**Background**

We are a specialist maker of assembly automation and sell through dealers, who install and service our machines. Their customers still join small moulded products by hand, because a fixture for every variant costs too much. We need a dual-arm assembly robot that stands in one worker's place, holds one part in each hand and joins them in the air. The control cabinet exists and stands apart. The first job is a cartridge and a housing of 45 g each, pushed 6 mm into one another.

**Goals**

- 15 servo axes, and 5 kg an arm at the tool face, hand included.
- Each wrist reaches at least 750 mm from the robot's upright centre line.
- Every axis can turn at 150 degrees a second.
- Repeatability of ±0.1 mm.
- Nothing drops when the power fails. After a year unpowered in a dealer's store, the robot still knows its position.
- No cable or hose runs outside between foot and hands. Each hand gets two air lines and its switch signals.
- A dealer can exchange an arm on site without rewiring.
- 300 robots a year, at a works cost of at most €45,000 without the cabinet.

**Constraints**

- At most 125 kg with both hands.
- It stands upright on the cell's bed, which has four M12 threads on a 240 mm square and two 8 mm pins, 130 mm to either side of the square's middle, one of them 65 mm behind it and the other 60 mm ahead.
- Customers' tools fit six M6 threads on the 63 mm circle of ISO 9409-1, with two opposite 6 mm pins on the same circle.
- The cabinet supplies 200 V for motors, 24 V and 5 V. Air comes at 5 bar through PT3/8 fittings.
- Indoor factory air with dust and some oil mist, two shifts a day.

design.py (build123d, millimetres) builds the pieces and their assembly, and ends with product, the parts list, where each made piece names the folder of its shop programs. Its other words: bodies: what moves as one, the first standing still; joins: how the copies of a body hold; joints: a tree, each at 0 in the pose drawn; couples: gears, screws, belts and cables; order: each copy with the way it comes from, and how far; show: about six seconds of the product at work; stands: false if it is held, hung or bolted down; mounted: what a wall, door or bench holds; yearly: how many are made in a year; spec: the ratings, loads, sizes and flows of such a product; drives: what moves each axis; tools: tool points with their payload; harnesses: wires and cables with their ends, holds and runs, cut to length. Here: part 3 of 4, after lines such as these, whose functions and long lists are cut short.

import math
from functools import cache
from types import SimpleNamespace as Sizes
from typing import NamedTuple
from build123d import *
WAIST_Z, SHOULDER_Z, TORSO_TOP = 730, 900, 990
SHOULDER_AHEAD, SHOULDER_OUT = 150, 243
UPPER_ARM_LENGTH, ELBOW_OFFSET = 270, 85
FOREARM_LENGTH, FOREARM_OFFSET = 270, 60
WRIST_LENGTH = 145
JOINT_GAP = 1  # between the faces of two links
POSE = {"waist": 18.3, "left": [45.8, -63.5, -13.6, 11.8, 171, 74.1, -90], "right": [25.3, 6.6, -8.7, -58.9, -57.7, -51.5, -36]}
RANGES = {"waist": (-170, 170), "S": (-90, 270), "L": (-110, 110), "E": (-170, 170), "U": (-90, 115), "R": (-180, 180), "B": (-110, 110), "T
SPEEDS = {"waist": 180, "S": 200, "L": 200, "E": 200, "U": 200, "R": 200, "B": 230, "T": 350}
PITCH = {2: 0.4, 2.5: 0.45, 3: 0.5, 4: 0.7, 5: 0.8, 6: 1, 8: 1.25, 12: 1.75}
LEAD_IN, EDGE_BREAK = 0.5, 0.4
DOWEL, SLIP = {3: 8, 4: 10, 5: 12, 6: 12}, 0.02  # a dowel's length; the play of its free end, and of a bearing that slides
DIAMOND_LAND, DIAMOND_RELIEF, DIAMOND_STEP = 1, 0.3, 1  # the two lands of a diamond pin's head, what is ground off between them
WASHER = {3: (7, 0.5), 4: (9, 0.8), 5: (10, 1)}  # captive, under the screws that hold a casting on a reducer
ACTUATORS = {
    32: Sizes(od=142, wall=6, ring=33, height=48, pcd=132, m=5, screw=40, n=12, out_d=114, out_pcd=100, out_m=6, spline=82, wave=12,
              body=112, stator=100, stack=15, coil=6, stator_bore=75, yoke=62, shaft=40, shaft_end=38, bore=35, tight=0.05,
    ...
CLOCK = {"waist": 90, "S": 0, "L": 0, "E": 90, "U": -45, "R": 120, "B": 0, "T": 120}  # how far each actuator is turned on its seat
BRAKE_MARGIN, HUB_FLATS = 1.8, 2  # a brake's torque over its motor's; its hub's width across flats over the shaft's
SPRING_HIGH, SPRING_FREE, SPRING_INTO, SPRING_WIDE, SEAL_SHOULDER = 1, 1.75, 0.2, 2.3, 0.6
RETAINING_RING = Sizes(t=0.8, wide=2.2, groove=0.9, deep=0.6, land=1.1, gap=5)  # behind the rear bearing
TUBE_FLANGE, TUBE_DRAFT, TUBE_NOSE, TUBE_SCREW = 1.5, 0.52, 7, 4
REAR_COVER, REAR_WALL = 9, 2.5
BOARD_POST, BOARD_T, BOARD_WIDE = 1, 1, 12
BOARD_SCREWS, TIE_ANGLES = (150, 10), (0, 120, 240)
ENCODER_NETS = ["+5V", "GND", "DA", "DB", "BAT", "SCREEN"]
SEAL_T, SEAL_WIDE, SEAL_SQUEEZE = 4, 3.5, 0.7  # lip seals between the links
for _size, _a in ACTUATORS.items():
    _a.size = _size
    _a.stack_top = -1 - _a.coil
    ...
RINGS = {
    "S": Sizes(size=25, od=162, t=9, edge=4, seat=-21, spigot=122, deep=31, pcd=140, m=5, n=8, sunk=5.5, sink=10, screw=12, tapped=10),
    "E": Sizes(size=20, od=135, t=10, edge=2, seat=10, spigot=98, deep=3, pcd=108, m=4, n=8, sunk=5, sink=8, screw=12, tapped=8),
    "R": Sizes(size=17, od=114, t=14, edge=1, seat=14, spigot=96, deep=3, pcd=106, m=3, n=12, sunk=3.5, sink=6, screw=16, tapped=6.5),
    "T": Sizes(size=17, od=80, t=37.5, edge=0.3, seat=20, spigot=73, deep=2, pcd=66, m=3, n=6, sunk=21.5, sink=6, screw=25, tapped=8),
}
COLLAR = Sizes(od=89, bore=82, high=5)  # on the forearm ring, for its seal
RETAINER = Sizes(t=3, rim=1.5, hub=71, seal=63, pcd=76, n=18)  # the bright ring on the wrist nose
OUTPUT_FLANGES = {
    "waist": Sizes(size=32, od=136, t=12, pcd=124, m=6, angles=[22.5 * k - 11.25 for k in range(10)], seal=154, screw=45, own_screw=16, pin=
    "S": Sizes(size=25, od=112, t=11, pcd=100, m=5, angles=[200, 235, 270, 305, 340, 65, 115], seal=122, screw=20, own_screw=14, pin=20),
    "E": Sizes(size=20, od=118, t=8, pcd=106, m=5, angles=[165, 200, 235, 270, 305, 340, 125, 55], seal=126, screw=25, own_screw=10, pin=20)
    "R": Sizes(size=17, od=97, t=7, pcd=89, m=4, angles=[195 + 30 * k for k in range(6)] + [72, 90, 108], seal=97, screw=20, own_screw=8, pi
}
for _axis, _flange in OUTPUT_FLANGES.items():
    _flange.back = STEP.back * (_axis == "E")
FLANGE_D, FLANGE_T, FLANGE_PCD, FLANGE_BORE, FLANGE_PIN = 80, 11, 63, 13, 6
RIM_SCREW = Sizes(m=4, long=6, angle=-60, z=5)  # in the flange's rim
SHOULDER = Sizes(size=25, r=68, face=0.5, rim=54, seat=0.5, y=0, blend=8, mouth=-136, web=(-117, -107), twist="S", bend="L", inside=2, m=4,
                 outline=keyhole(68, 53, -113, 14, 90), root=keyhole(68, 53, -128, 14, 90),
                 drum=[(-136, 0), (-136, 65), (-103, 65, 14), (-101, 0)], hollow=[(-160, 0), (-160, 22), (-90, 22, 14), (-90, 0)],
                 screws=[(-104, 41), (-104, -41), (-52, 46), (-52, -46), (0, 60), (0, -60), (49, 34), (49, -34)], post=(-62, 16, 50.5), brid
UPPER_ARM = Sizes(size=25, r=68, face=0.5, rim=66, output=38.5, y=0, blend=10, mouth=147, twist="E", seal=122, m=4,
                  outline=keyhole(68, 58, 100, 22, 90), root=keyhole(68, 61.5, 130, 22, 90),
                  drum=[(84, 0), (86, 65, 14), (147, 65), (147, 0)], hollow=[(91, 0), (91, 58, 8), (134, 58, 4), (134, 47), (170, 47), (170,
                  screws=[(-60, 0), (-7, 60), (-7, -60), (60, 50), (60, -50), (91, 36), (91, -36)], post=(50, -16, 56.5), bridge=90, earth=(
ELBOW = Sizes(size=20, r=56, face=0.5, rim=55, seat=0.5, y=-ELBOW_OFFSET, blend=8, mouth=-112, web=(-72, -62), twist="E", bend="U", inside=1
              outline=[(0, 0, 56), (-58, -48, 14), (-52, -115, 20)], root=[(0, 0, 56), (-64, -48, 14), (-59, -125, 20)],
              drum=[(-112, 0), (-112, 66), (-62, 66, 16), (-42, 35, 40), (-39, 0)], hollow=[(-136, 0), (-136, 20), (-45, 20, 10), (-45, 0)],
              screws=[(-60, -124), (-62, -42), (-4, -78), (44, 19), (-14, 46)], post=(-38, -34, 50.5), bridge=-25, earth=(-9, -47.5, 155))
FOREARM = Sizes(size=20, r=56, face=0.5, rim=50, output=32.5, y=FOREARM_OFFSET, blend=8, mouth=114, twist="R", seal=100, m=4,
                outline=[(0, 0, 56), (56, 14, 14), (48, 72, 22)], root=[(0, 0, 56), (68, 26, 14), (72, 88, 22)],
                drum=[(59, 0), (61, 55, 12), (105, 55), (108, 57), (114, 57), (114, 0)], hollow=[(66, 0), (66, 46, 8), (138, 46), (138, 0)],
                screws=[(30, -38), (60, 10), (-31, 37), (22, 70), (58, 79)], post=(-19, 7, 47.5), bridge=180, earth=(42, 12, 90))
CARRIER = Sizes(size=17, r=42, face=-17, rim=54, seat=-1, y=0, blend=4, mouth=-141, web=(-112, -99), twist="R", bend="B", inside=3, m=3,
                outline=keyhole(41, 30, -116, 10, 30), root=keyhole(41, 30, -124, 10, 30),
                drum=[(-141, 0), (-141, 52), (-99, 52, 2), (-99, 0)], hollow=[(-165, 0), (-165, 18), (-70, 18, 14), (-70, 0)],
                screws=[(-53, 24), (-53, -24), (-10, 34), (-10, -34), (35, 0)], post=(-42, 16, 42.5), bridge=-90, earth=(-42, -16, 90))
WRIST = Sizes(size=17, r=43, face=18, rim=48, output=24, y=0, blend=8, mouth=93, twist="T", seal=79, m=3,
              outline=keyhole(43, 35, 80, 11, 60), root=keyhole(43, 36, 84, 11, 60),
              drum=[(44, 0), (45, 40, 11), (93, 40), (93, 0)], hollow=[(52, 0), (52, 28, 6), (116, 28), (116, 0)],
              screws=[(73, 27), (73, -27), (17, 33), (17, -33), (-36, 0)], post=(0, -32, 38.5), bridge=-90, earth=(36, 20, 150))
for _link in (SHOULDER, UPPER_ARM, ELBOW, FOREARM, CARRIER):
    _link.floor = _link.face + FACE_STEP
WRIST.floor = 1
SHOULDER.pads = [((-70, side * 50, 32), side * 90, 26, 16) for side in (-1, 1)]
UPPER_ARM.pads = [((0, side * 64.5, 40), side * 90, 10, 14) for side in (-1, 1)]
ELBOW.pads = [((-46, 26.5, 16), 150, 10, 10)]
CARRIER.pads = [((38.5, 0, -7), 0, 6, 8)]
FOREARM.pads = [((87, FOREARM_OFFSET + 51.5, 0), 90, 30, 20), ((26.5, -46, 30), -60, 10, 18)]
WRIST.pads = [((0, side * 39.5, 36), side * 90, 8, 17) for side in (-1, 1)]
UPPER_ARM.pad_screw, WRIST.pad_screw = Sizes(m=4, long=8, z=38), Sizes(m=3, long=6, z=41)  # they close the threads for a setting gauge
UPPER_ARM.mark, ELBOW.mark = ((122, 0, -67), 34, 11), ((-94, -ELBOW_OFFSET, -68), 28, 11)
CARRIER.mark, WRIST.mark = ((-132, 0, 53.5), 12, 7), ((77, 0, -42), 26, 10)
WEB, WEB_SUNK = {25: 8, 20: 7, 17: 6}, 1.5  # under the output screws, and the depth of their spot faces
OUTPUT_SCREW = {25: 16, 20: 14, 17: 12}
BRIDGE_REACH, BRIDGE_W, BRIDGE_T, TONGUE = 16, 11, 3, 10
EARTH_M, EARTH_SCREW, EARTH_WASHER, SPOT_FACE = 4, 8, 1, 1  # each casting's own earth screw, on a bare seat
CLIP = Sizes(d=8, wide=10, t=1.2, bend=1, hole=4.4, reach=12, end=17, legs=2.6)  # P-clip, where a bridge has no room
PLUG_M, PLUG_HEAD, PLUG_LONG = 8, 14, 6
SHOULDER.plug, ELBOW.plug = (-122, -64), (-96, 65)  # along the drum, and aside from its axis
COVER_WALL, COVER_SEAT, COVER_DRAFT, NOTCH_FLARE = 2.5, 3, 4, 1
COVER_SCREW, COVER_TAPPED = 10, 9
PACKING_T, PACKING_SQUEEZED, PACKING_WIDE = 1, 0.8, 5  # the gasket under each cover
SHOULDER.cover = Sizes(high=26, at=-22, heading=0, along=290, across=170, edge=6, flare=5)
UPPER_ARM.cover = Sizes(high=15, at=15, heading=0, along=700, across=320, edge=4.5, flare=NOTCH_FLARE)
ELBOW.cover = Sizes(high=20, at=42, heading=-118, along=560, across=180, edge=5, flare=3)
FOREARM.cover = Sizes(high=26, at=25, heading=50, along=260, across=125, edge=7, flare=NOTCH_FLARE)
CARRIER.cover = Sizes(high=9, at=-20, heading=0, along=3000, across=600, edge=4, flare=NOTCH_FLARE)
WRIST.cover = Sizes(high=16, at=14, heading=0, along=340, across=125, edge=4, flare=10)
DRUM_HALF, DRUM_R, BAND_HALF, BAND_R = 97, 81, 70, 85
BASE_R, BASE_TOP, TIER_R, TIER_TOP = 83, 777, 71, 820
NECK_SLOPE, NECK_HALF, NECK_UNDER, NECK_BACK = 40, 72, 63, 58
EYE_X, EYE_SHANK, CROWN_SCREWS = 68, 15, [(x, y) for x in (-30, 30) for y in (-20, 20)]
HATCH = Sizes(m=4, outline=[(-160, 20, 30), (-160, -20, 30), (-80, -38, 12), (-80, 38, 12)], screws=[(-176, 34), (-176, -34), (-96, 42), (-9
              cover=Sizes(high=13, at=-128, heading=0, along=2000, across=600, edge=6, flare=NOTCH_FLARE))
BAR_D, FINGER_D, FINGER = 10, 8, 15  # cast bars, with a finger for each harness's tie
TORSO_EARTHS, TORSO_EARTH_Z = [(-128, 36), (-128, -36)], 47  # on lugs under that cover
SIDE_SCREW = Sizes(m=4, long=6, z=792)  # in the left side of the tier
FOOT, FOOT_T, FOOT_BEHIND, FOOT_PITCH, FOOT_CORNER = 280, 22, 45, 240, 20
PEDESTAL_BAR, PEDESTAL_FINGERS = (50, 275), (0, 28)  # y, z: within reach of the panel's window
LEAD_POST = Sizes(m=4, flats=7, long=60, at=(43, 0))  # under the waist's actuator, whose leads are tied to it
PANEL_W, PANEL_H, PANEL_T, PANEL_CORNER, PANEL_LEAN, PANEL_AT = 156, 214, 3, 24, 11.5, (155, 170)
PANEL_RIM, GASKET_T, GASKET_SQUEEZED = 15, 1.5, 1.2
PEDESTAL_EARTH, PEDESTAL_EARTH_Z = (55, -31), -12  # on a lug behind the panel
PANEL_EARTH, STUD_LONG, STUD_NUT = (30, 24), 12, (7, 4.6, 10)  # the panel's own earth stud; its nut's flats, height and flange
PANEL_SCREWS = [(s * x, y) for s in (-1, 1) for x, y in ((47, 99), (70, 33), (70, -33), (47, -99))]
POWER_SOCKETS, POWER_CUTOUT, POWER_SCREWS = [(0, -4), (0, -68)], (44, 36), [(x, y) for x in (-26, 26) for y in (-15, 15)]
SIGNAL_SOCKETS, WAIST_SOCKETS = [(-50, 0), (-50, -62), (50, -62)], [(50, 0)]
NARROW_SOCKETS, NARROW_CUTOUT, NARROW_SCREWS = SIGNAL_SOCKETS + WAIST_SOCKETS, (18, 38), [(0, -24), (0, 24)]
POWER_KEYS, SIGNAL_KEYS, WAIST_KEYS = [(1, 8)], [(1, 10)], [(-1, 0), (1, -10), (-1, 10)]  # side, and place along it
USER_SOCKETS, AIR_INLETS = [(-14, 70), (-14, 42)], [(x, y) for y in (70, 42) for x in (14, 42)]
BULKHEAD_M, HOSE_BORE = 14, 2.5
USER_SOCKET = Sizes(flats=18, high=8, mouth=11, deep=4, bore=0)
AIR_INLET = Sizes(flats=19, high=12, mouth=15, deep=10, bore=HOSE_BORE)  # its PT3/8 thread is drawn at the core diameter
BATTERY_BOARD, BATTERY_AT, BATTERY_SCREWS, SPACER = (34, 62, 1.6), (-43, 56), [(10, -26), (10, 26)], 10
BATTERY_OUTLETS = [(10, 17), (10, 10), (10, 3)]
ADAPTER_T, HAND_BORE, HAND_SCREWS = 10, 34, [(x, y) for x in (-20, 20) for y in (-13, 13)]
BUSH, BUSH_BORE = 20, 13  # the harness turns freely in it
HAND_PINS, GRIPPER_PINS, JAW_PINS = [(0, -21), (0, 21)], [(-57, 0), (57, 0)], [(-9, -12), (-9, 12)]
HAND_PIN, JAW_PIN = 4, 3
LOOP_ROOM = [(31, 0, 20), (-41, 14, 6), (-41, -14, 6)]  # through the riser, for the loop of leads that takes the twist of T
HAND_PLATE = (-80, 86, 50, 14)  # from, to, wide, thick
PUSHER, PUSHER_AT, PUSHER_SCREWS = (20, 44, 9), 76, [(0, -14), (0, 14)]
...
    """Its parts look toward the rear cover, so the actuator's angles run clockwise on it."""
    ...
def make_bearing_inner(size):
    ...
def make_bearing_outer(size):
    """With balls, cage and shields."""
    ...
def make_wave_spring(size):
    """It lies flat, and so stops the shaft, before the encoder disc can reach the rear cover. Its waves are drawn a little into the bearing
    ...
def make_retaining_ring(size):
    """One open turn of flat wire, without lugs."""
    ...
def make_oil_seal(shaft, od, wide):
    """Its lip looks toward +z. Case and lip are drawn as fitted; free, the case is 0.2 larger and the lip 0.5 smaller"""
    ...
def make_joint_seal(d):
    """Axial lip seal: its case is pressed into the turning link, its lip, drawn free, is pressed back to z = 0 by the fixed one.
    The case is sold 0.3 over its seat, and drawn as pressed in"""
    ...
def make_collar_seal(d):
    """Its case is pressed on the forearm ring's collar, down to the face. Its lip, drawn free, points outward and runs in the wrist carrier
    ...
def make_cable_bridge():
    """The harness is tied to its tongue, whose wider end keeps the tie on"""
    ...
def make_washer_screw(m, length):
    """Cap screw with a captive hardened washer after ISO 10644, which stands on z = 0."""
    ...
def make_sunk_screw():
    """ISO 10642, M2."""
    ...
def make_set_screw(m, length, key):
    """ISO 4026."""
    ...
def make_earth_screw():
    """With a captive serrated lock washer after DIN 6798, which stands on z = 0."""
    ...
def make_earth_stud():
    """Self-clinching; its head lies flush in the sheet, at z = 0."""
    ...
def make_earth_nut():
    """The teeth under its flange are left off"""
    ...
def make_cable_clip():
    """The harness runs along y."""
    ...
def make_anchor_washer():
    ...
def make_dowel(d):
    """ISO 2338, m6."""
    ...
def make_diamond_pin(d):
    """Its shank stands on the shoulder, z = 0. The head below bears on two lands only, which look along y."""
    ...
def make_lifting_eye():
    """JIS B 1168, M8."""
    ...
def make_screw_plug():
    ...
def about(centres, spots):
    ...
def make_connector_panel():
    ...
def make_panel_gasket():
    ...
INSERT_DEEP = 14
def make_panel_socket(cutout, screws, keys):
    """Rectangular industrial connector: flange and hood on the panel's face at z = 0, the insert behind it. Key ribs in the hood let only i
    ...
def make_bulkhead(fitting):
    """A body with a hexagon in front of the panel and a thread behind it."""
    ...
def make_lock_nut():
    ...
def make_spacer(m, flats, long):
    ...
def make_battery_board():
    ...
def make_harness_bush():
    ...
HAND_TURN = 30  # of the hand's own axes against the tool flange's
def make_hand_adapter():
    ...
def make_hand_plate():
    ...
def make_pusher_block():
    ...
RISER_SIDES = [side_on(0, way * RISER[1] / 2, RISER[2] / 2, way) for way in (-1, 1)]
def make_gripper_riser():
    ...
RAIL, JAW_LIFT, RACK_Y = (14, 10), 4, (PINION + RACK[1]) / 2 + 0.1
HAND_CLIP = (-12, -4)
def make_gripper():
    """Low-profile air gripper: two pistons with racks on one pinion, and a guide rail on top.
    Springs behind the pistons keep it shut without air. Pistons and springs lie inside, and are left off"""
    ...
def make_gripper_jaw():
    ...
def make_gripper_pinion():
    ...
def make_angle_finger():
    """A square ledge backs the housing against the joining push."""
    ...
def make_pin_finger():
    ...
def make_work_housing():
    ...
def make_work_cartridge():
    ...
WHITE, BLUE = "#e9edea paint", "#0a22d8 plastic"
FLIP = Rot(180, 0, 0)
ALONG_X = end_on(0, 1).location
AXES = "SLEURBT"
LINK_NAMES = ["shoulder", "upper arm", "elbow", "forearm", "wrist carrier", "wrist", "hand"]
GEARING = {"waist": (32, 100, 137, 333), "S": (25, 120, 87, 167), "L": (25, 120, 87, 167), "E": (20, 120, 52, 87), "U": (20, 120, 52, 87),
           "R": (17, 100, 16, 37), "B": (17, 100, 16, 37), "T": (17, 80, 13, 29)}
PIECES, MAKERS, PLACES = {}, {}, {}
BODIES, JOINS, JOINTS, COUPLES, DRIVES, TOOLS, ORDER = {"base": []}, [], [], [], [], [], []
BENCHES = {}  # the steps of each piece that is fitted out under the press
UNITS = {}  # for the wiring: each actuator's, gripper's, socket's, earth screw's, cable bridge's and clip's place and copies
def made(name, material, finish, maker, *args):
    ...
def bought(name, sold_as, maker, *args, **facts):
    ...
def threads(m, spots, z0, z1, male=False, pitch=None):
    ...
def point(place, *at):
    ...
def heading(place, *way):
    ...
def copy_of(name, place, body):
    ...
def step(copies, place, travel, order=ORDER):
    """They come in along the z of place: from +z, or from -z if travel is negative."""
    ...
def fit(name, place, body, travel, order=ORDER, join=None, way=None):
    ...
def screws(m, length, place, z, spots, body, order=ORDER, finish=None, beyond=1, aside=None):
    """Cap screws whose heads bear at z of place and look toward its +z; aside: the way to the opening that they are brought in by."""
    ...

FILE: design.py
def dowels(d, place, spots, body, into):
    """They are pressed to the floors of their seats, in the face z = 0 of place, before the piece that takes them goes on the robot."""
    name = bought(f"Dowel {d}x{DOWEL[d]}" if d < FLANGE_PIN else "Dowel", f"ISO2338 {d}x{DOWEL[d]}", make_dowel, d)
    for x, y in spots:
        fit(name, place * Pos(x, y, -pressed_depth(d)), body, DOWEL[d], BENCHES[into], (into, "press"))


def last(name):
    return f"{name}-{len(PLACES[name])}"


def shaft_seal(name, *sizes):
    return bought(name, "shaft seal {} x {} x {} FKM, steel cased, without spring".format(*sizes), make_oil_seal, *sizes, material="rubber FKM", finish="black rubber")


def output_seal(a, output):
    """It runs on the motor shaft's nose, and shuts the grease off from the cable way and from the shaft's bore."""
    return shaft_seal(f"Output seal {a.size}", a.shaft_end, a.out_seal, SEAL_T), output * Pos(0, 0, SEAL_T) * FLIP


def diamond_pin(a, output):
    """It is pressed to its shoulder into what the output drives, and slides into the reducer. Its lands bear round the axis only, and leave the centring to the pilot."""
    d = a.out_m
    name = bought(f"Diamond pin {d}", f"diamond locating pin, head {d}, shank {d - DIAMOND_STEP} p6, hardened and ground", make_diamond_pin, d, material="bearing steel", finish="bright steel")
    return name, output * Rot(0, 0, 180 / a.n) * Pos(a.out_pcd / 2, 0)


def fitted_out(name, place, body, way, travel, inserts=()):
    """Its seals and pin are pressed in on the bench, from -z of way, and so are its dowels: no bearing takes the press's force. Then it goes on as one."""
    bench = []
    copy = fit(name, place, body, 0, bench)
    BENCHES[copy] = bench
    for insert, at in inserts:
        fit(insert, at, body, -120, bench, (copy, "press"), way)
    ORDER.append({"group": f"{copy} fitted out", "steps": bench})
    step([f"@{copy} fitted out"], way, travel)
    return copy


def washer_screw(m, long):
    return bought(f"Screw M{m}x{long} with washer", f"cap screw M{m} of class 12.9 with captive hardened washer", make_washer_screw, m, long,
                  material="alloy steel 42CrMo4", finish="blackened steel", threads=threads(m, [(0, 0)], 0, WASHER[m][1] - long, True))


def with_lead_post(cover, a, place, body, order):
    """The post is screwed on from inside the rear cover. The washer on its end keeps the tie on."""
    bench, m, long = [], LEAD_POST.m, LEAD_POST.long
    foot = place * Pos(*LEAD_POST.at, a.end) * FLIP
    fit(cover, place, body, 0, bench)
    post = bought("Lead post", f"hexagon standoff M{m} x {long}", make_spacer, m, LEAD_POST.flats, long, material="brass", finish="nickel", threads=threads(m, [(0, 0)], 0, long))
    UNITS["lead post"] = Sizes(at=foot, by=fit(post, foot, body, 15, bench))
    screws(m, 10, place, a.end + REAR_WALL, [LEAD_POST.at], body, bench)
    fit(washer_screw(m, 14), foot * Pos(0, 0, long), body, 15, bench)
    order.append({"group": "cover with post", "steps": bench})
    step(["@cover with post"], place, -15, order)


def actuator(joint, seat, carrier, output_face, fixed, moving):
    """Builds one hollow actuator on the bench, and pins and screws it to its carrier."""
    axis = joint.split()[-1]
    place = seat * Rot(0, 0, CLOCK[axis])
    size, ratio, rated, peak = GEARING[axis]
    a, spins, bench, rotor_bench = ACTUATORS[size], f"{joint} rotor", [], []
    od, wide = a.bearing
    gear = f"{size} to {ratio}"
    reducer = (f"strain wave reducer, {'flat' if size == 17 else 'long high-torque'} hat type {size}, pitch diameter {a.spline}, in a sealed crossed roller bearing of {a.od} "
               f"with face O-rings, wave plug bored {a.shaft_end} H6, {ratio} to 1, {rated} N m, peak {peak} N m")
    motor = f"frameless servo motor {a.stator} x {a.stack}, {a.torque} N m, 200 V {a.watts} W"
    brake = f"spring-applied hollow brake {a.body} x {a.brake}, hub bored {a.shaft} H6, {BRAKE_MARGIN * a.torque:.2f} N m, 24 V"
    bearing = f"thin section ball bearing {a.shaft} x {od} x {wide}, clearance C3"  # the pressed seats take up the normal clearance
    steel = {"material": "bearing steel", "finish": "bright steel"}

    frame = fit(made(f"Actuator frame {size}", "aluminium 6061-T6", "aluminium", make_frame, size), place, fixed, 0, bench)

    def ball_bearing(z, travel):
        outer = copy_of(bought(f"Bearing outer ring {size}", bearing, make_bearing_outer, size, **steel), place * Pos(0, 0, z), fixed)
        inner = copy_of(bought(f"Bearing inner ring {size}", bearing, make_bearing_inner, size, **steel), place * Pos(0, 0, z), spins)
        step([outer, inner], place, travel, bench)
        return outer, inner

    rear_outer, rear_inner = ball_bearing(a.rear_bearing, -60)
    JOINS.append([rear_outer, frame, "press"])
    springy = {"material": "spring steel", "finish": "bright steel", "flexible": True}
    keeper = bought(f"Retaining ring {size}", f"single-turn flat wire retaining ring for a bore of {od}, {RETAINING_RING.t} thick", make_retaining_ring, size, **springy)
    fit(keeper, place * Pos(0, 0, a.rear_bearing - RETAINING_RING.t), fixed, -60, bench)
    stator = bought(f"Stator {size}", motor, make_stator, size, material="laminated silicon steel", finish="copper", grams=a.grams[0])
    stator = fit(stator, place, fixed, -40, bench, (frame, "glue"))

    shaft = fit(made(f"Hollow shaft {size}", "alloy steel 42CrMo4", "bright steel", make_hollow_shaft, size), place, spins, 0, rotor_bench)
    rotor = bought(f"Rotor {size}", motor, make_rotor, size, material="steel ring with neodymium magnets", finish="nickel", grams=a.grams[1])
    rotor = fit(rotor, place, spins, 60, rotor_bench, (shaft, "glue"))
    bench.append({"group": f"{joint} shaft", "steps": rotor_bench})
    step([f"@{joint} shaft"], place, -100, bench)  # a sleeve backs the rear bearing's inner ring meanwhile
    fit(shaft_seal(f"Oil seal {size}", a.shaft, *a.seal), place * Pos(0, 0, a.oil_seal), fixed, 40, bench, (frame, "press"))
    spring = bought(f"Wave spring {size}", f"wave spring washer for a bearing of {od}, {SPRING_FREE} high when free, {a.spring[2]} N at {SPRING_HIGH}", make_wave_spring, size, **springy)
    fit(spring, place * Pos(0, 0, a.rib), fixed, 40, bench)
    _, front_inner = ball_bearing(a.front_bearing, 40)

    output_threads = threads(a.out_m, bolt_circle(a.out_pcd, a.n), a.height, a.height - 2 * a.out_m - 1)
    flexspline = copy_of(bought(f"Flexspline {gear}", reducer, make_flexspline, size, material="alloy steel", finish="grey steel", grams=a.grams[2]), place, fixed)
    output = copy_of(bought(f"Circular spline {gear}", reducer, make_circular_spline, size, **steel, grams=a.grams[3], threads=output_threads), output_face * Pos(0, 0, -a.height), moving)
    wave = copy_of(bought(f"Wave generator {gear}", reducer, make_wave_generator, size, **steel, grams=a.grams[4]), place, spins)
    step([flexspline, output, wave], place, 50, bench)  # the press bears on the plug and on the shaft's rear end, so no ball takes its force

    board_z = a.brake_end - BOARD_POST
    core = bought(f"Brake {size}", brake, make_brake, size, material="mild steel S235", finish="zinc steel", grams=a.grams[5], threads=threads(2, board_screws(a), board_z, board_z + 5))
    core = copy_of(core, place, fixed)
    lining = copy_of(bought(f"Brake disc {size}", brake, make_brake_disc, size, material="steel with linings", finish="black linings"), place, spins)
    hub = copy_of(bought(f"Brake hub {size}", brake, make_brake_hub, size, material="alloy steel 42CrMo4", finish="bright steel"), place, spins)
    step([core, lining, hub], place, -30, bench)
    JOINS.extend([pressed, shaft, "press"] for pressed in (rear_inner, front_inner, wave, hub))

    behind = place * FLIP
    board = fit(made(f"Encoder board {size}", "FR4", "green", make_encoder_board, size), behind * Pos(0, 0, -board_z), fixed, 15, bench)
    screws(2, 5, behind, BOARD_T - board_z, [(x, -y) for x, y in board_screws(a)], fixed, bench)
    grub = set_screw_seat(a)
    thread = {"male": False, "d": 2, "pitch": PITCH[2], "from": list(grub.position), "to": list((grub * Pos(0, 0, -2)).position)}
    disc = bought(f"Encoder disc {size}", f"two-pole encoder magnet ring, sine magnetised, on an aluminium hub, bore {a.shaft_end}", make_encoder_disc, size, material="aluminium", finish="nickel", threads=[thread])
    fit(disc, place, spins, -15, bench)
    fit(bought("Set screw M2x2", "ISO4026 M2x2", make_set_screw, 2, 2, 0.9, finish="blackened steel"), place * grub, spins, 10, bench)
    cover = made(f"Rear cover {size}", "aluminium 6061-T6", "aluminium", make_rear_cover, size)
    if axis == "waist":
        with_lead_post(cover, a, place, fixed, bench)
    else:
        fit(cover, place, fixed, -15, bench)
    screws(a.tie_m, a.tie, behind, -a.end, polar(a.tie_r, TIE_ANGLES), fixed, bench)
    fit(made(f"Cable tube {size}", "PA6", "black plastic", make_cable_tube, size), place, fixed, -120, bench)
    sunk = bought(f"Countersunk screw M2x{TUBE_SCREW}", f"ISO10642 M2x{TUBE_SCREW}", make_sunk_screw, finish="blackened steel")
    step([copy_of(sunk, behind * Pos(x, y, TUBE_FLANGE - a.end), fixed) for x, y in tube_screws(a)], behind, 5, bench)

    dowels(a.m, place, seat_pin(a), fixed, carrier)
    ORDER.append({"group": f"{joint} actuator", "steps": bench})
    step([f"@{joint} actuator"], place, 180 if axis == "waist" else 100)
    screws(a.m, a.screw, place, a.ring, bolt_circle(a.pcd, a.n), fixed)

    drawn = POSE["waist"] if axis == "waist" else POSE[joint.split()[0]][AXES.index(axis)]
    hinge = {"type": "hinge", "on": fixed, "at": point(place, 0, 0, a.ring - 5), "axis": heading(place, 0, 0, -1 if axis in ("L", "B") else 1)}
    # The range is the controller's: no stop ends it.
    JOINTS.append({"name": joint, "moves": moving, **hinge, "range": [round(end - drawn, 1) for end in RANGES[axis]]})
    JOINTS.append({"name": spins, "moves": spins, **hinge})
    COUPLES.append({"follows": spins, "drive": joint, "ratio": ratio + 1, "between": [wave, output], "unit": True})  # the flexspline is held
    DRIVES.append({"joint": joint, "by": [stator, rotor], "rated": rated, "peak": peak, "speed": SPEEDS[axis], "brake": True})
    UNITS[joint] = Sizes(a=a, place=place, stator=stator, brake=core, board=board, closed=last(sunk))


def earth_screw(name, place, body):
    """Its ring terminal points along the y of place, and lifts the head by its own thickness"""
    screw = bought("Earth screw with lock washer", f"earth screw M{EARTH_M} with captive serrated lock washer", make_earth_screw,
                   material="bolt steel 23MnB4", finish="zinc steel", threads=threads(EARTH_M, [(0, 0)], 0, EARTH_WASHER - EARTH_SCREW, True))
    UNITS[f"{name} earth"] = Sizes(place=place, screw=fit(screw, place, body, EARTH_SCREW + 1))


def cable_clip(name, seat, body, order=ORDER):
    """Its screw stands on the z of seat, and the harness runs along y."""
    clip = bought("Cable clip", f"nylon P-clip {CLIP.d} mm, {CLIP.wide} wide, M4, black", make_cable_clip, material="PA6", finish="black plastic", flexible=True)
    copy = fit(clip, seat * Pos(-CLIP.reach, 0), body, 25, order)
    UNITS[name] = Sizes(at=seat * Pos(-CLIP.reach, 0, CLIP.t + CLIP.d / 2), by=copy, closed=screws(4, 10, seat, CLIP.legs, [(0, 0)], body, order)[0])


def hole_cap(link, place, body):
    cap = bought("Hole cap", f"screw plug M{PLUG_M}x{PLUG_LONG}", make_screw_plug, material="mild steel S235", finish="blackened steel", threads=threads(PLUG_M, [(0, 0)], 0, -PLUG_LONG, True))
    fit(cap, place * plug_seat(link).location, body, 10)


def joint_seal(d):
    return bought(f"Joint seal {d}", f"axial lip seal {d} x {SEAL_T} NBR", make_joint_seal, d, material="rubber NBR", finish="black rubber")


def casting(name, maker):
    return made(name, "aluminium A356", WHITE, maker)


def mounting_ring(name, axis, face, body, carrier):
    """Gives the place of the actuator's seat, and its own copy."""
    mount = RINGS[axis]
    dowels(mount.m, face * Pos(0, 0, -mount.deep * (mount.pcd < mount.spigot)), seat_pin(mount), body, last(carrier))
    copy = fitted_out(made(name, "aluminium 6061-T6", WHITE, make_mounting_ring, axis), face, body, face, mount.deep + 10)
    screws(mount.m, mount.screw, face, mount.t - mount.sunk, bolt_circle(mount.pcd, mount.n, mount.n < 12), body, finish=WHITE if axis in "SR" else None, beyond=mount.sunk + 1)
    if axis == "R":
        d = OUTPUT_FLANGES[axis].seal
        seal = bought(f"Joint seal {d}", f"outside lip seal {COLLAR.od} x {d} x {COLLAR.high} NBR, steel cased", make_collar_seal, d, material="rubber NBR", finish="black rubber")
        fit(seal, face * Pos(0, 0, mount.t), body, 10, join=(copy, "press"))
    return face * Pos(0, 0, mount.seat), copy


def twist_joint(joint, seat, output, fixed, moving, link, link_place, mouth, heads, inside=0):
    """Actuator, output flange and the next link. mouth, heads: where that link begins and its screws bear, above the output face.
    The screws inside the link take a straight ball-end driver through the cover's opening, 15 degrees at most off their axes."""
    axis = joint.split()[-1]
    flange = OUTPUT_FLANGES[axis]
    a = ACTUATORS[flange.size]
    actuator(joint, *seat, output, fixed, moving)
    disc = fitted_out(made(f"Output flange {axis}", "aluminium 7075-T6", "aluminium", make_output_flange, axis), output, moving, output, 15, [diamond_pin(a, output), output_seal(a, output)])
    screws(a.out_m, flange.own_screw, output, flange.t - a.out_m - 0.5, bolt_circle(a.out_pcd, a.n), moving)
    dowels(flange.m, output * Pos(0, 0, flange.t - flange.back), flange_pin(flange), moving, disc)
    if axis == "R":
        fitted_out(link, link_place, moving, output, 45)
    else:
        fitted_out(link, link_place, moving, output, 50, [(joint_seal(flange.seal), output * Pos(0, 0, mouth - JOINT_GAP))])
    for k, spot in enumerate(polar(flange.pcd / 2, flange.angles[::-1])):
        screws(flange.m, flange.screw, output, heads, [spot], moving, finish=WHITE, beyond=3, aside=k < inside and heading(link_place, 0, 0, 1))


def bracket_joint(joint, seat, fixed, moving, name, link, link_place):
    output_x = link.web[0] - OUTPUT_FLANGES[link.twist].t
    output = link_place * end_on(output_x, 1, link.y).location
    twist_joint(joint, seat, output, fixed, moving, name, link_place, link.mouth - output_x, link.web[1] - output_x, link.inside)


def bend_joint(joint, bracket, bracket_place, carrier, fixed, moving, name, link, link_place):
    """The next link is pinned and screwed straight to the reducer's output, through the opening under its cover."""
    a, output, long = ACTUATORS[link.size], link_place * Pos(0, 0, link.output), OUTPUT_SCREW[link.size]
    actuator(joint, bracket_place * under(bracket.seat).location, last(carrier), output, fixed, moving)
    fitted_out(name, link_place, moving, output, 140, [diamond_pin(a, output), output_seal(a, output), (joint_seal(link.seal), link_place * Pos(0, 0, link.face - JOINT_GAP))])
    screw = washer_screw(a.out_m, long)
    step([copy_of(screw, output * Pos(x, y, WEB[link.size]), moving) for x, y in bolt_circle(a.out_pcd, a.n)], output, long + 1)


def link_places(side):
    """The drum's end and the seven links of one arm. Both arms are built of the same pieces: the right one hangs upside down."""
    s, l, e, u, r, b, t = POSE[side]
    end = Rot(0, 0, POSE["waist"]) * Pos(0, -SHOULDER_AHEAD, SHOULDER_Z) * Rot(0, 0 if side == "left" else 180, 0)
    shoulder = end * Rot(s, 0, 0) * Pos(SHOULDER_OUT, 0, 0)
    upper = shoulder * Rot(0, 0, l)
    elbow = upper * Rot(e, 0, 0) * Pos(UPPER_ARM_LENGTH, -ELBOW_OFFSET, 0)
    forearm = elbow * Rot(0, 0, u - 90)
    carrier = forearm * Pos(FOREARM_LENGTH, FOREARM_OFFSET, 0) * Rot(r, 0, 0)
    wrist = carrier * Rot(0, 0, b)
    return end, shoulder, upper * FLIP, elbow * FLIP, forearm, carrier, wrist * FLIP, wrist * Pos(WRIST_LENGTH, 0, 0) * Rot(t, 0, 0) * ALONG_X


LINKS = {"Shoulder": SHOULDER, "Upper arm": UPPER_ARM, "Elbow": ELBOW, "Forearm": FOREARM, "Wrist carrier": CARRIER, "Wrist body": WRIST}

def build_arm(side):
    end, shoulder, upper, elbow, forearm, carrier, wrist, tool = link_places(side)
    body = ["torso", *(f"{side} {name}" for name in LINK_NAMES)]
    seat = mounting_ring("Shoulder end ring", "S", end * end_on(DRUM_HALF, 1).location, body[0], "Torso")
    bracket_joint(f"{side} S", seat, *body[0:2], casting("Shoulder link", make_shoulder_link), SHOULDER, shoulder)
    hole_cap(SHOULDER, shoulder, body[1])
    bend_joint(f"{side} L", SHOULDER, shoulder, "Shoulder link", *body[1:3], casting("Upper arm", make_upper_arm), UPPER_ARM, upper)
    seat = mounting_ring("Upper arm ring", "E", upper * end_on(UPPER_ARM.mouth, 1).location, body[2], "Upper arm")
    bracket_joint(f"{side} E", seat, *body[2:4], casting("Elbow link", make_elbow_link), ELBOW, elbow)
    hole_cap(ELBOW, elbow, body[3])
    bend_joint(f"{side} U", ELBOW, elbow, "Elbow link", *body[3:5], casting("Forearm", make_forearm), FOREARM, forearm)
    seat = mounting_ring("Forearm ring", "R", forearm * end_on(FOREARM.mouth, 1, FOREARM.y).location, body[4], "Forearm")
    bracket_joint(f"{side} R", seat, *body[4:6], casting("Wrist carrier", make_wrist_carrier), CARRIER, carrier)
    bend_joint(f"{side} B", CARRIER, carrier, "Wrist carrier", *body[5:7], casting("Wrist body", make_wrist_body), WRIST, wrist)
    seat = mounting_ring("Wrist nose", "T", wrist * end_on(WRIST.mouth, 1).location, body[6], "Wrist body")
    a, output = ACTUATORS[17], tool * Pos(0, 0, -TOOL_FACE)
    actuator(f"{side} T", *seat, output, *body[6:8])
    nose = wrist * end_on(WRIST.mouth + RINGS["T"].t, 1).location
    seal = shaft_seal(f"Joint seal {RETAINER.seal}", a.out_d, RETAINER.seal, RETAINER.t - LEAD_IN), nose * Pos(0, 0, LEAD_IN)
    fitted_out(made("Seal retainer", "stainless steel 303", "stainless steel", make_seal_retainer), nose, body[6], nose * FLIP, -20, [seal])
    screws(2, 5, nose, RETAINER.rim, bolt_circle(RETAINER.pcd, RETAINER.n), body[6], finish="stainless steel")
    flange = fitted_out(made("Tool flange", "stainless steel 303", "stainless steel", make_tool_flange), output, body[7], output, 15, [diamond_pin(a, output), output_seal(a, output)])
    screws(a.out_m, 10, output, TOOL_FACE - TOOL_SUNK, bolt_circle(a.out_pcd, a.n), body[7])
    screws(RIM_SCREW.m, RIM_SCREW.long, output * RIM_SEAT.location, 0, [(0, 0)], body[7])
    for (name, link), place, on, axis in zip(LINKS.items(), (shoulder, upper, elbow, forearm, carrier, wrist), body[1:], AXES[1:]):
        for seat in pad_seats(link) if link in (UPPER_ARM, WRIST) else ():
            screws(link.pad_screw.m, link.pad_screw.long, place * seat.location, 0, [(0, 0)], on, finish=WHITE)
        earth_screw(f"{side} {axis}", place * earth_seat(link), on)
        at = place * bridge_seat(link)
        if link is WRIST:
            cable_clip(f"{side} {name}", at, on)
        else:
            UNITS[f"{side} {name}"] = Sizes(at=at, by=fit(made("Cable bridge", "stainless steel 304", "stainless steel", make_cable_bridge), at, on, 20))
            screws(4, 10, at, BRIDGE_T, [(0, 0)], on)
    build_hand(side, tool, body[7], flange)


def build_hand(side, tool, body, flange):
    alloy = ("aluminium 6061-T6", "#b3a6a8 anodised aluminium")
    dowels(FLANGE_PIN, tool * Pos(0, 0, pressed_depth(FLANGE_PIN) - TOOL_PIN_DEEP), TOOL_PINS, body, flange)
    adapter = fitted_out(made("Hand adapter", *alloy, make_hand_adapter), tool, body, tool, 15)
    screws(6, 12, tool, ADAPTER_T - 6.2, TOOL_SCREWS, body)
    fit(bought("Harness bush", f"flared cable guide bush for a bore of {BUSH}", make_harness_bush, material="acetal (POM)", finish="black plastic"), tool, body, 15, join=(adapter, "press"))
    plate = tool * Rot(0, 0, HAND_TURN) * Pos(0, 0, ADAPTER_T)
    dowels(HAND_PIN, plate, HAND_PINS, body, adapter)
    dowels(HAND_PIN, plate * Pos(0, 0, HAND_PLATE[3]), GRIPPER_PINS, body, fitted_out(made("Hand plate", *alloy, make_hand_plate), plate, body, plate, 10))
    screws(5, 14, plate, HAND_PLATE[3] - 8, HAND_SCREWS, body)
    fit(made("Pusher block", *alloy, make_pusher_block), plate * Pos(PUSHER_AT, 0, HAND_PLATE[3]), body, 10)
    screws(5, 20, plate * Pos(PUSHER_AT, 0) * FLIP, 0, PUSHER_SCREWS, body)
    riser = plate * Pos(0, 0, HAND_PLATE[3])
    fit(made("Gripper riser", *alloy, make_gripper_riser), riser, body, 10)
    wall = RISER[1] / 2 - LOOP_ROOM[0][2]
    plug = bought("Port plug", f"flush port plug M5, {wall:g} long, with a thread-lock patch", make_set_screw, 5, wall, 2.5, material="mild steel S235", finish="blackened steel", threads=threads(5, [(0, 0)], 0, -wall, True))
    for face in RISER_SIDES:
        step([copy_of(plug, riser * face.location * Pos(*spot), body) for spot in RISER_PORTS], riser * face.location, 10)

    base = plate * Pos(0, 0, HAND_PLATE[3] + RISER[2])
    sold_as = "parallel air gripper actuator with rack and pinion, two cylinders of 16 with closing springs, stroke 32, 110 N at 5 bar, 20 N without air, two position switches"
    case = copy_of(bought("Gripper", sold_as, make_gripper, material="aluminium", finish=alloy[1], grams=600, threads=threads(5, GRIPPER_SCREWS, 0, 10) + threads(4, [HAND_CLIP], 0, 9)), base, body)
    jaw = bought("Gripper jaw", sold_as, make_gripper_jaw, material="stainless steel", finish="stainless steel", grams=70, threads=threads(5, JAW_SCREWS, JAW[2], JAW[2] - 9))
    slides = {name: base * Rot(0, 0, turn) * Pos(JAW_AT, 0, GRIPPER[2] + JAW_LIFT) for name, turn in ((f"{side} grip", 0), (f"{side} second jaw", 180))}
    jaws = [copy_of(jaw, place, name) for name, place in slides.items()]
    spins = f"{side} pinion"
    pinion = copy_of(bought("Gripper pinion", sold_as, make_gripper_pinion, material="alloy steel", finish="grey steel"), base * Pos(0, 0, RACK_Z), spins)
    bench = [{"put": [case, *jaws, pinion]}]
    BENCHES.update(dict.fromkeys([case, *jaws], bench))
    dowels(HAND_PIN, base * FLIP, GRIPPER_PINS, body, case)
    cable_clip(f"{side} hand", base * Pos(*HAND_CLIP) * FLIP * Rot(0, 0, 90), body, bench)
    for (name, place), copy in zip(slides.items(), jaws):
        dowels(JAW_PIN, place * Pos(0, 0, JAW[2]), JAW_PINS, name, copy)
    ORDER.append({"group": f"{side} gripper", "steps": bench})
    step([f"@{side} gripper"], base, 15)
    for spot in GRIPPER_SCREWS:
        screws(5, 35, plate * FLIP, 0, [spot], body)
    finger, sizes = (made("Pin finger", *alloy, make_pin_finger), PIN_FINGER) if side == "left" else (made("Angle finger", *alloy, make_angle_finger), ANGLE_FINGER)
    for name, place in slides.items():  # the work ends their range; an empty hand shuts JAW_SPARE further
        fit(finger, place * Pos(0, 0, JAW[2]), name, 10)
        screws(5, sizes.screw, place, JAW[2] + sizes.base, JAW_SCREWS, name, aside=side == "right" and heading(place, 0, 1, 0))
        JOINTS.append({"name": name, "type": "slide", "on": body, "moves": name, "at": point(place, 0, 0, 0), "axis": heading(place, 1, 0, 0), "range": [0, JAW_STROKE]})
    JOINTS.append({"name": spins, "type": "hinge", "on": body, "moves": spins, "at": point(base, 0, 0, RACK_Z + RACK[2] / 2), "axis": heading(base, 0, 0, -1)})
    COUPLES.append({"follows": spins, "drive": f"{side} grip", "ratio": math.degrees(2 / PINION), "between": [pinion, jaws[0]], "unit": True})
    COUPLES.append({"follows": f"{side} second jaw", "drive": spins, "ratio": math.radians(PINION / 2), "between": [jaws[1], pinion], "unit": True})
    DRIVES.append({"joint": f"{side} grip", "by": [case, jaws[0]], "rated": 110, "peak": 145, "speed": 100})
    tips = base * Pos(0, 0, GRIPPER[2] + JAW_LIFT + JAW[2])
    TOOLS.append({"on": flange, "at": point(tool, 0, 0, 0), "payload_kg": 5})
    UNITS[f"{side} gripper"] = Sizes(place=base, case=case, tips=tips)


def build_panel():
    """The panel is fitted out on the bench and goes on as one."""
    bench, seat = [], PANEL.location * Pos(0, 0, GASKET_SQUEEZED)
    face, back = seat * Pos(0, 0, PANEL_T), seat * FLIP
    fit(made("Panel gasket", "rubber NBR", "black rubber", make_panel_gasket), PANEL.location, "base", 10)
    panel = fit(made("Connector panel", "steel DC01", "zinc steel", make_connector_panel), seat, "base", 0, bench)
    earth = seat * Pos(*PANEL_EARTH) * FLIP * Rot(0, 0, 90)
    stud = fit(bought("Earth stud", f"STUD M{EARTH_M}x{STUD_LONG}", make_earth_stud, finish="zinc steel"), earth * Pos(0, 0, -PANEL_T), "base", -20, bench, (panel, "press"))
    nut = bought("Earth nut", f"serrated flange nut M{EARTH_M}, class 8, zinc plated", make_earth_nut, material="steel", finish="zinc steel", threads=threads(EARTH_M, [(0, 0)], 0, STUD_NUT[1]))
    fit(nut, earth, "base", 15, bench)
    UNITS["panel earth"] = Sizes(place=earth, screw=stud)
    for name, sold_as, spots, cutout, holes, keys, grams in (
        ("Power socket", "industrial panel connector, 49 pins, 250 V 10 A, spring terminals, with coding pins", POWER_SOCKETS, POWER_CUTOUT, POWER_SCREWS, POWER_KEYS, 140),
        ("Signal socket", "screened panel connector, 48 fine sockets, 50 V 2 A, solder cups, with coding pins", SIGNAL_SOCKETS, NARROW_CUTOUT, NARROW_SCREWS, SIGNAL_KEYS, 60),
        ("Waist power socket", "industrial panel connector, 8 pins, 250 V 16 A, spring terminals", WAIST_SOCKETS, NARROW_CUTOUT, NARROW_SCREWS, WAIST_KEYS, 60),
    ):
        for spot in spots:
            copy = fit(bought(name, sold_as, make_panel_socket, cutout, holes, keys, material="aluminium", finish="grey paint", grams=grams), face * Pos(*spot), "base", 20, bench)
            screws(3, 6, face * Pos(*spot), 3, holes, "base", bench)
            UNITS[copy] = face * Pos(*spot, -INSERT_DEEP)
    brass = {"material": "brass", "finish": "nickel"}
    for name, sold_as, spots, fitting in (
        ("User socket", "round panel connector LF10WBRB-12P, 12 pins", USER_SOCKETS, USER_SOCKET),
        ("Air inlet", "bulkhead push-in fitting for 4 mm hose, PT3/8 female", AIR_INLETS, AIR_INLET),
    ):
        bought(name, sold_as, make_bulkhead, fitting, **brass, threads=threads(BULKHEAD_M, [(0, 0)], 0, -INSERT_DEEP, True, 1))
        nut = bought(f"Lock nut M{BULKHEAD_M}", f"panel nut M{BULKHEAD_M}x1", make_lock_nut, **brass, threads=threads(BULKHEAD_M, [(0, 0)], 0, 4, False, 1))
        for x, y in spots:
            copy = fit(name, face * Pos(x, y), "base", 20, bench)
            fit(nut, back * Pos(x, -y), "base", 15, bench)
            UNITS[copy] = face * Pos(x, y, -INSERT_DEEP)
    posts = about([BATTERY_AT], BATTERY_SCREWS)
    spacer = bought("Board spacer", f"hexagon standoff M3 x {SPACER}", make_spacer, 3, 5.5, SPACER, material="brass", finish="nickel", threads=threads(3, [(0, 0)], 0, SPACER))
    step([copy_of(spacer, back * Pos(x, -y), "base") for x, y in posts], back, 15, bench)
    screws(3, 6, face, 0, posts, "base", bench)
    UNITS["battery"] = back * Pos(BATTERY_AT[0], -BATTERY_AT[1], SPACER)
    fit(made("Battery board", "FR4", "green", make_battery_board), UNITS["battery"], "base", 15, bench)
    screws(3, 6, back, SPACER + BATTERY_BOARD[2], [(x, -y) for x, y in posts], "base", bench)
    ORDER.append({"group": "panel", "steps": bench})
    step(["@panel"], seat, 40)
    screws(4, 10, face, 0, PANEL_SCREWS, "base")


def fit_cover(name, link, seat, body, finish):
    place = seat * Pos(0, 0, PACKING_SQUEEZED)
    fit(made(f"{name} gasket", "rubber NBR", "#e9edea rubber", make_cover_gasket, link), seat, body, 35)
    fit(made(name, "ABS", finish, make_cover, link), place, body, 35)
    screws(link.m, COVER_SCREW, place, COVER_SEAT, link.screws, body, finish="#0a22d8 paint" if finish == BLUE else WHITE, beyond=link.cover.high)


def build_robot():
    floor, torso = Location(), Rot(0, 0, POSE["waist"])
    pedestal = fit(made("Pedestal", "cast iron", WHITE, make_pedestal), floor, "base", 0)
    BENCHES[pedestal] = ORDER  # the bed backs it
    washer = bought("Anchor washer", "ISO7089 M12", make_anchor_washer)
    step([copy_of(washer, Pos(x, y, FOOT_T), "base") for x, y in ANCHORS], floor, 10)
    screws(12, ANCHOR_LONG, floor, FOOT_T + ANCHOR_WASHER_T, ANCHORS, "base")  # into the bed
    twist_joint("waist", (Pos(0, 0, WAIST_SEAT), "Pedestal-1"), torso * Pos(0, 0, WAIST_Z), "base", "torso", casting("Torso", make_torso), torso, JOINT_GAP / 2, BASE_TOP - WAIST_Z)
    crown = torso * Pos(0, -SHOULDER_AHEAD, TORSO_TOP)
    eye = bought("Lifting eye", "eye bolt M8, JIS B 1168, forged steel", make_lifting_eye, material="steel C15E", finish=WHITE, threads=threads(8, [(0, 0)], 0, -EYE_SHANK, True))
    step([copy_of(eye, crown * Pos(way * EYE_X, 0) * Rot(0, 0, 28), "torso") for way in (-1, 1)], crown, 15)
    screws(8, 12, crown, 0, CROWN_SCREWS, "torso", finish=WHITE)
    screws(SIDE_SCREW.m, SIDE_SCREW.long, torso * SIDE_SEAT.location, 0, [(0, 0)], "torso")
    earth_screw("waist", PANEL.location * Pos(*PEDESTAL_EARTH, PEDESTAL_EARTH_Z) * Rot(0, 0, 90), "base")
    for side, spot, turn in zip(("left", "right"), TORSO_EARTHS, (180, 0)):
        earth_screw(f"{side} S", torso * NECK.location * Pos(*spot, TORSO_EARTH_Z) * Rot(0, 0, turn), "torso")
        build_arm(side)
    build_panel()
    fit_cover("Torso cover", HATCH, torso * NECK.offset(NECK_BACK).location, "torso", "#e9edea plastic")
    for side in ("left", "right"):
        for (name, link), place, body in zip(LINKS.items(), link_places(side)[1:], LINK_NAMES):
            fit_cover(f"{name} cover", link, place * Pos(0, 0, link.rim), f"{side} {body}", BLUE)
    for side, name, maker, finish, lift in (
        ("right", "Work housing", make_work_housing, "black plastic", HOUSING_LIFT),
        ("left", "Work cartridge", make_work_cartridge, "#f0c414 plastic", PIN_FINGER.high - CARTRIDGE_GRIP),
    ):
        place = UNITS[f"{side} gripper"].tips * Pos(0, 0, lift)
        work = bought(name, f"customer's {name.lower()}", maker, material="ABS", finish=finish, grams=45, prop=True)
        fit(work, place, f"{side} hand", 60, way=place * Rot(90, 0, 0))  # the fingers squeeze it, and back it against the joining push


build_robot()

# ================================================================ wiring
# Breaker, fuses, amplifiers, brake outputs and the two-channel stop circuit, which cuts the 200 V and lets all brakes close, are in the controller's cabinet.
# 200 V, three phases a motor: amplifiers > Power socket-1 (left arm) and -2 (right arm), 2.4 A on S and L, 1.4 A on E and U, 0.8 A on R, B and T;
#   waist amplifier > Waist power socket-1, 4 A. At the joints' peak torques they draw 3.4, 1.9, 1.5 and 7.8 A; their plugs bear 250 V and 6, 3, 3 and 10 A.
# Protective earth: each motor has a core of its own from the power socket, and each casting a wire of its own, AWG20: 0.09 ohm to the wrist.
# 24 V, 0.4 A a brake: one switched pair each, through the same sockets.
# 5 V, 0.09 A an encoder, and its own terminated RS-485 pair, in one screened cable to each encoder board: Signal socket-1 (left), -2 (right), -3 (waist).
# 3.6 V stand-by, 10 uA an encoder, on which the turn counters go on counting: Battery board J1 to J3 > two splices behind each signal socket >
#   the BAT and GND cups of each encoder's cable. That circuit stays closed when the controller is unplugged.
# Every wire and core is fine-stranded, and insulated for 600 V; each motor's and each brake's leads are twisted together. The ties are closed with each axis in the middle of its range.
# 24 V, 0.05 A for each gripper's two switches, and their signals: User socket-1 and -2. Air at 5 bar, from the cell's valves: two inlets a gripper, to open and to close.
#   Without current, these valves vent the inlet to open and feed the one to close; they come in the robot's box.
# Each arm's harness parts from the base harness under the torso's cover. The actuators whose sockets lie out of reach (waist, E, R and T) get their leads on the bench,
#   and these end in plug pairs behind the panel or under the link's cover. All housings pass the cable tubes one after another.
# Between two holds the leads twist 500 degrees a metre at most.
MOTOR_CABLES = {32: (0.5, 3.3), 25: (0.2, 2.35), 20: (0.13, 2), 17: (0.13, 2)}  # mm2, and across the four twisted wires
BRAKE_PAIR = (0.13, 1.7)
GRADE, ENCODER_CABLE, ENCODER_COLOURS = "PTFE flex 600 V", 2.6, ("red", "black", "blue", "white", "orange", "bare")  # the bare core is the screen's drain
STAND_BY = [("BAT", "orange"), ("GND", "black")]
SWITCH_WIRES = [("IO_24V", "brown"), ("OPEN", "white"), ("IO_0V", "blue"), ("SHUT", "black")]
HOSES = {"open": "red", "close": "blue"}
# The trunk's way through each link: where it enters, its height over the bridge, where it leaves; in the link's own axes.
# In forearm and wrist body it winds round the bending axis.
TRUNK = {
    "Shoulder": ([(-126, 0, 0), (-107, 0, 5), (-94, 0, 28), (-82, 0, 51)], 7.5, [(-32, 0, 63), (-17, 0, 65), (-4, 0, 57)]),
    "Upper arm": ([(0, 0, 38), (6, 0, 56), (24, 0, 67)], 7.2, [(68, 0, 61), (80, 0, 36), (93, 0, 9), (108, 0, 1)]),
    "Elbow": ([(-80, -85, 0), (-59, -85, 4), (-42, -79, 25), (-34, -62, 50)], 6.8, [(-11, -17, 61), (-3, -6, 56)]),
    "Forearm": ([(0, 0, 32), (0, -8, 53), (-6, -22, 58), (-22, -27, 57), (-33, -16, 56)], 6.3, [(-30, 18, 56), (-14, 33, 56), (8, 44, 57), (32, 53, 56), (50, 58, 36), (64, 60, 11), (82, 60, 1)]),
    "Wrist carrier": ([(-119, 0, 0), (-94, 0, 3), (-76, 0, 22), (-62, 0, 43)], 5.6, [(-19, 0, 51), (-9, 0, 49), (-1, 0, 43)]),
    "Wrist body": ([(0, 0, 24), (6, 4, 43), (14, 17, 49), (3, 30, 49), (-18, 26, 48), (-31, 6, 46), (-22, -15, 44)], 0, [(24, -12, 52), (44, 2, 53), (60, 6, 40), (60, 2, 15), (71, 0, 1)]),
}
DRUM_LOOP = [(-55, 9, -22), (-20, 8, -38), (8, 8, -32), (8, 14, -9)]  # the left trunk's way to S, in the neck's axes
HAND_LOOP = [(0, 0, -27), (6, -4, -12), (20, -12, -6), (35, -15, -6), (46, 0, -6), (35, 15, -6), (15, 12, -5.5)]  # in the gripper's axes
# The left arm's plug pairs in the neck: housing, across and above its axis; and what each carries.
NECK_PAIRS_AT = -150
NECK_PAIRS = {
    "power LE": ("Nano-Fit 2x7", 38, 27), "power UR": ("Nano-Fit 2x7", 38, 14), "power BT": ("Nano-Fit 2x7", 38, 1),
    "signal LE": ("DF11 2x6", 13, 30), "signal UR": ("DF11 2x7", 13, 20), "signal BT": ("DF11 2x8", 13, 10),
    "union open": ("fitting", 7, -1), "union close": ("fitting", 19, -1),
}
# The plug pairs of the actuators' leads, power and signal: place, and way toward the actuator; in the axes of the casting that carries it.
LEAD_PAIRS = {
    "waist": [((22, 30, 215), (0, 0, 1)), ((37, 34, 215), (0, 0, 1))],
    "E": [((80, -22, 44), (0, 0, -1)), ((80, 22, 44), (0, 0, -1))],
    "R": [((14, 19, 60), (1, 0.3, 0)), ((12, 30, 63), (1, 0.4, 0))],
    "T": [((40, -23, 39), (1, 0, 0)), ((40, -22, 50), (1, 0, 0))],
}
# Free lengths, by the end or hold that a run leads to.
BASE_LENGTHS = {
    "battery": 50, "splices": 150, "left neck": 130, "right neck": 130, "S earth": 115,
    "power LE": 75, "power UR": 70, "power BT": 67, "signal LE": 67, "signal UR": 60, "signal BT": 57, "union open": 58, "union close": 61,
}
LENGTHS = {
    "waist": {"power": 150, "signal": 175, "battery": 50, "splices": 95, "panel earth": 65, "waist earth": 150, "waist power": 55, "waist signal": 68},
    "base": {"waist": 484},
    "left": {"power": 210, "signal": 205, "user": 142, "air open": 145, "air close": 160, "S motor": 140, "S brake": 120, "S encoder": 95, **BASE_LENGTHS},
    "right": {"power": 270, "signal": 275, "user": 165, "air open": 160, "air close": 170, "S motor": 85, "S brake": 70, "S encoder": 135, **BASE_LENGTHS},
    "arm": {
        "power LE": 80, "power UR": 75, "power BT": 70, "signal LE": 80, "signal UR": 70, "signal BT": 65, "union open": 65, "union close": 66,
        "Shoulder": 366, "L motor": 85, "L brake": 105, "L encoder": 80, "L earth": 66, "Upper arm": 222, "E power": 60, "E signal": 60, "E earth": 58,
        "Elbow": 341, "U motor": 65, "U brake": 80, "U encoder": 75, "U earth": 64, "Forearm": 225, "R power": 55, "R signal": 60, "R earth": 80,
        "Wrist carrier": 366, "B motor": 56, "B brake": 70, "B encoder": 55, "B earth": 64, "Wrist body": 246, "T power": 35, "T signal": 38, "T earth": 50,
        "hand": 361, "open": 29, "close": 29, "switches": 34,
    },
    "leads": {
        "waist power": 70, "waist signal": 75, "post": 295, "waist motor": 95, "waist brake": 70, "waist encoder": 95,
        "E motor": 60, "E brake": 42, "E encoder": 65, "R motor": 110, "R brake": 100, "R encoder": 115, "T motor": 80, "T brake": 65, "T encoder": 80,
    },
}
HARNESSES = []


def facing(place, at, way):
    """A place whose z is the way that the leads run."""
    return place * Plane(at, x_dir=(0, 1, 0) if way[2] else Vector(0, 0, 1).cross(Vector(way)), z_dir=way).location

class Harness:
    def __init__(self, name, kind, after):
        self.ends, self.holds, self.runs, self.wires, self.cables = {}, {}, [], [], []
        self.name, self.kind, self.after, self.taken = name, kind, after, {}
        HARNESSES.append({"name": name, "after": after, "ends": self.ends, "holds": self.holds, "runs": self.runs, "wires": self.wires, "cables": self.cables})

    def key(self, name):
        """The base harness has each of its ends twice: for the left arm, and for the right."""
        return f"{self.kind} {name}" if self.kind in ("left", "right") and name not in self.holds else name

    def hold(self, name, place, **by):
        """The bundle runs along the z of place."""
        self.holds[name] = {**by, "at": point(place, 0, 0, 0), "along": heading(place, 0, 0, 1)}

    def end(self, name, place, by, **more):
        """Its leads leave along the z of place."""
        self.ends[self.key(name)] = {"by": by, "at": point(place, 0, 0, 0), "out": heading(place, 0, 0, 1), "row": heading(place, 1, 0, 0), **more}

    def run(self, start, way, stop, **cover):
        free = LENGTHS[self.kind][start if start not in self.holds and stop in self.holds else stop]
        self.runs.append({"via": [self.key(start), free, *way, self.key(stop)], **cover})

    def pin(self, end):
        """The next free one."""
        end = self.key(end)
        self.taken[end] = self.taken.get(end, 0) + 1
        return str(self.taken[end])

    def wire(self, net, start, stop, size, colour, *amps):
        self.wires.append([net, f"{self.key(start)}.{self.pin(start)}", f"{self.key(stop)}.{self.pin(stop)}", f"{size} {GRADE} {colour}", *amps])

    def cable(self, kind, d, start, stop, cores):
        self.cables.append({"kind": kind, "d": d, "from": self.key(start), "to": self.key(stop), "cores": [[net, self.pin(start), self.pin(stop), *rest] for net, *rest in cores]})

    def power(self, axis, start, motor, brake):
        a = ACTUATORS[GEARING[axis][0]]
        phases = [(f"{axis}_{phase}", colour, a.amps) for phase, colour in zip("UVW", ("red", "white", "black"))]
        for stop, (mm2, d), cores in ((motor, MOTOR_CABLES[a.size], [*phases, ("PE", "green-yellow", 0)]), (brake, BRAKE_PAIR, [(f"{axis}_BK+", "yellow", 0.4), (f"{axis}_BK-", "grey", 0.4)])):
            self.cable(f"{len(cores)}x{mm2} twisted robot cable without jacket, {GRADE}", d, start, stop, cores)

    def signal(self, start, stop):
        cores = [(net, colour, 0.09 if net in ("+5V", "GND") else 0.01) for net, colour in zip(ENCODER_NETS, ENCODER_COLOURS)]
        self.cable("6x0.05 screened twisted pair robot cable, FEP, 600 V", ENCODER_CABLE, start, stop, cores)
        splices = self.key("splices")
        if splices in self.ends:
            cups = {net: cup for net, cup, *_ in self.cables[-1]["cores"]}
            self.wires.extend([net, f"{splices}.{pin}", f"{self.key(start)}.{cups[net]}", f"AWG28 {GRADE} {colour}", 0.01] for pin, (net, colour) in enumerate(STAND_BY, 1))

    def earth(self, start, stop):
        self.wire("PE", start, stop, "AWG20", "green-yellow")

    def switches(self, start, stop):
        for net, colour in SWITCH_WIRES:
            self.wire(net, start, stop, "AWG28", colour, 0.05)

    def hose(self, name, start, stop):
        self.cables.append({"kind": f"{HOSES[name]} PU hose 4x{HOSE_BORE}", "d": 4, "from": self.key(start), "to": self.key(stop)})

    def inlet(self, name, copy, by, columns=1, rows=1, pitch=4.5, **more):
        place = UNITS[copy]
        self.end(name, place * FLIP, by, on=copy, **more)
        if columns > 1:
            self.ends[self.key(name)]["pins"] = {str(k + 1): point(place * Rot(0, 0, 90) * spot, 0, 0, 0) for k, spot in enumerate(GridLocations(pitch, pitch, columns, rows))}
        self.run(name, [point(place, 0, 12, -55)], "panel", **({"cover": "braid"} if columns > 1 else {}))

    def supplies(self, power, grid, k):
        self.inlet("power", power, "spring", *grid, keyed="pin insert, key ribs and coding pins")
        self.inlet("signal", f"Signal socket-{k}", "solder", 8, len(ENCODER_NETS), 2.5, keyed="socket insert, key rib and coding pins")
        self.ends[self.key("battery")] = {"board": "Battery board-1", "ref": f"J{k}"}
        behind = UNITS["battery"] * Pos(*BATTERY_OUTLETS[k - 1])
        self.ends[self.key("splices")] = {"by": "splice", "at": point(behind, 0, 0, 55), "along": heading(behind, 0, 0, 1)}
        self.run("splices", [], "battery")
        self.run("splices", [], "panel")
        for net, colour in STAND_BY:
            self.wire(net, "battery", "splices", "AWG28", colour, 0.01)

    def ring(self, joint, start, source):
        """An earth wire from the end source, on a branch from start."""
        stud, name = UNITS[f"{joint} earth"], f"{joint.split()[-1]} earth"
        self.end(name, stud.place * Plane.ZX.location, f"ring M{EARTH_M}", on=stud.screw)
        self.run(start, [], name)
        self.earth(source, name)

    def plugs(self, joint, start, parts=("motor", "brake", "encoder"), behind=11):
        """Branches to the sockets of an actuator."""
        unit, names = UNITS[joint], []
        for part, (angle, r, _), copy, by in zip(("motor", "brake", "encoder"), sockets_of(unit.a), (unit.stator, unit.brake, None), (unit.a.plug, "JST PH 2", None)):
            if part in parts:
                mouth = unit.place * Rot(0, 0, angle) * Pos(r, 0, unit.a.end) * Rot(0, 0, 90) * FLIP
                names.append(f"{joint.split()[-1]} {part}")
                if copy:
                    self.end(names[-1], mouth, by, on=copy)
                else:
                    self.ends[self.key(names[-1])] = {"board": unit.board, "ref": "J1"}
                self.run(start, [point(mouth, 0, 0, behind)], names[-1])
        return names

    def pair(self, name, onward, place, by, body):
        """An inline plug pair; the harness onward leaves it along the z of place."""
        for harness, other, side in ((self, onward, place * FLIP), (onward, self, place)):
            harness.end(name, side, by, body=body, mates=f"{other.name}.{other.key(name)}", after=self.after, keyed="coding keys, and the axes' letters on both halves")

    def leads(self, joint, hold, sources, casting, body):
        """The actuator's own leads, and the branches that they are plugged to."""
        axis, closed = joint.split()[-1], UNITS[joint].closed
        power, signal = f"{axis} power", f"{axis} signal"
        if axis == "waist":
            motor = encoder = waist_leads(closed)
        else:
            motor, encoder = (Harness(f"{joint.title()} {part} lead", "leads", closed) for part in ("motor", "encoder"))
        for name, lead, by, (at, way) in zip((power, signal), (motor, encoder), ("Mini-Fit 2x3" if axis == "waist" else "Nano-Fit 2x3", "DF11 2x3"), LEAD_PAIRS[axis]):
            self.pair(name, lead, facing(casting, at, way), by, body)
            self.run(hold, [], name)
            if axis == "waist":
                lead.run(name, [], "bar")
        motor.power(axis, power, *motor.plugs(joint, "post" if axis == "waist" else power, ("motor", "brake")))
        encoder.signal(signal, *encoder.plugs(joint, "post" if axis == "waist" else signal, ("encoder",)))
        self.power(axis, sources[0], power, power)
        self.signal(sources[1], signal)


def through(joint):
    unit = UNITS[joint]
    return [point(unit.place, 0, 0, z) for z in (unit.a.end + 4, 0)]


def on_finger(bar, across, bundle):
    """Where a bundle of that radius is tied: on the bar's -y side, or on its +y side if it is negative."""
    return bar * Pos(across, -bundle - math.copysign(FINGER_D / 2, bundle), FINGER)


def waist_leads(closed):
    leads, post = Harness("Waist leads", "leads", closed), UNITS["lead post"]
    leads.hold("bar", on_finger(Pos(0, *PEDESTAL_BAR), PEDESTAL_FINGERS[1], 3), tie="Pedestal-1", after=UNITS["waist earth"].screw)
    leads.hold("post", post.at * Pos(LEAD_POST.flats, 0, LEAD_POST.long - 6) * FLIP, tie=post.by)
    leads.run("bar", [], "post", cover="braid")
    return leads


def waist_harness():
    harness = Harness("Waist", "waist", UNITS["waist earth"].screw)
    harness.hold("panel", Pos(0, 30, 160))
    harness.supplies("Waist power socket-1", (4, 2), 3)
    harness.leads("waist", "panel", ("power", "signal"), Location(), "base")
    harness.ring("waist", "panel", "power")
    harness.ring("panel", "power", "power")
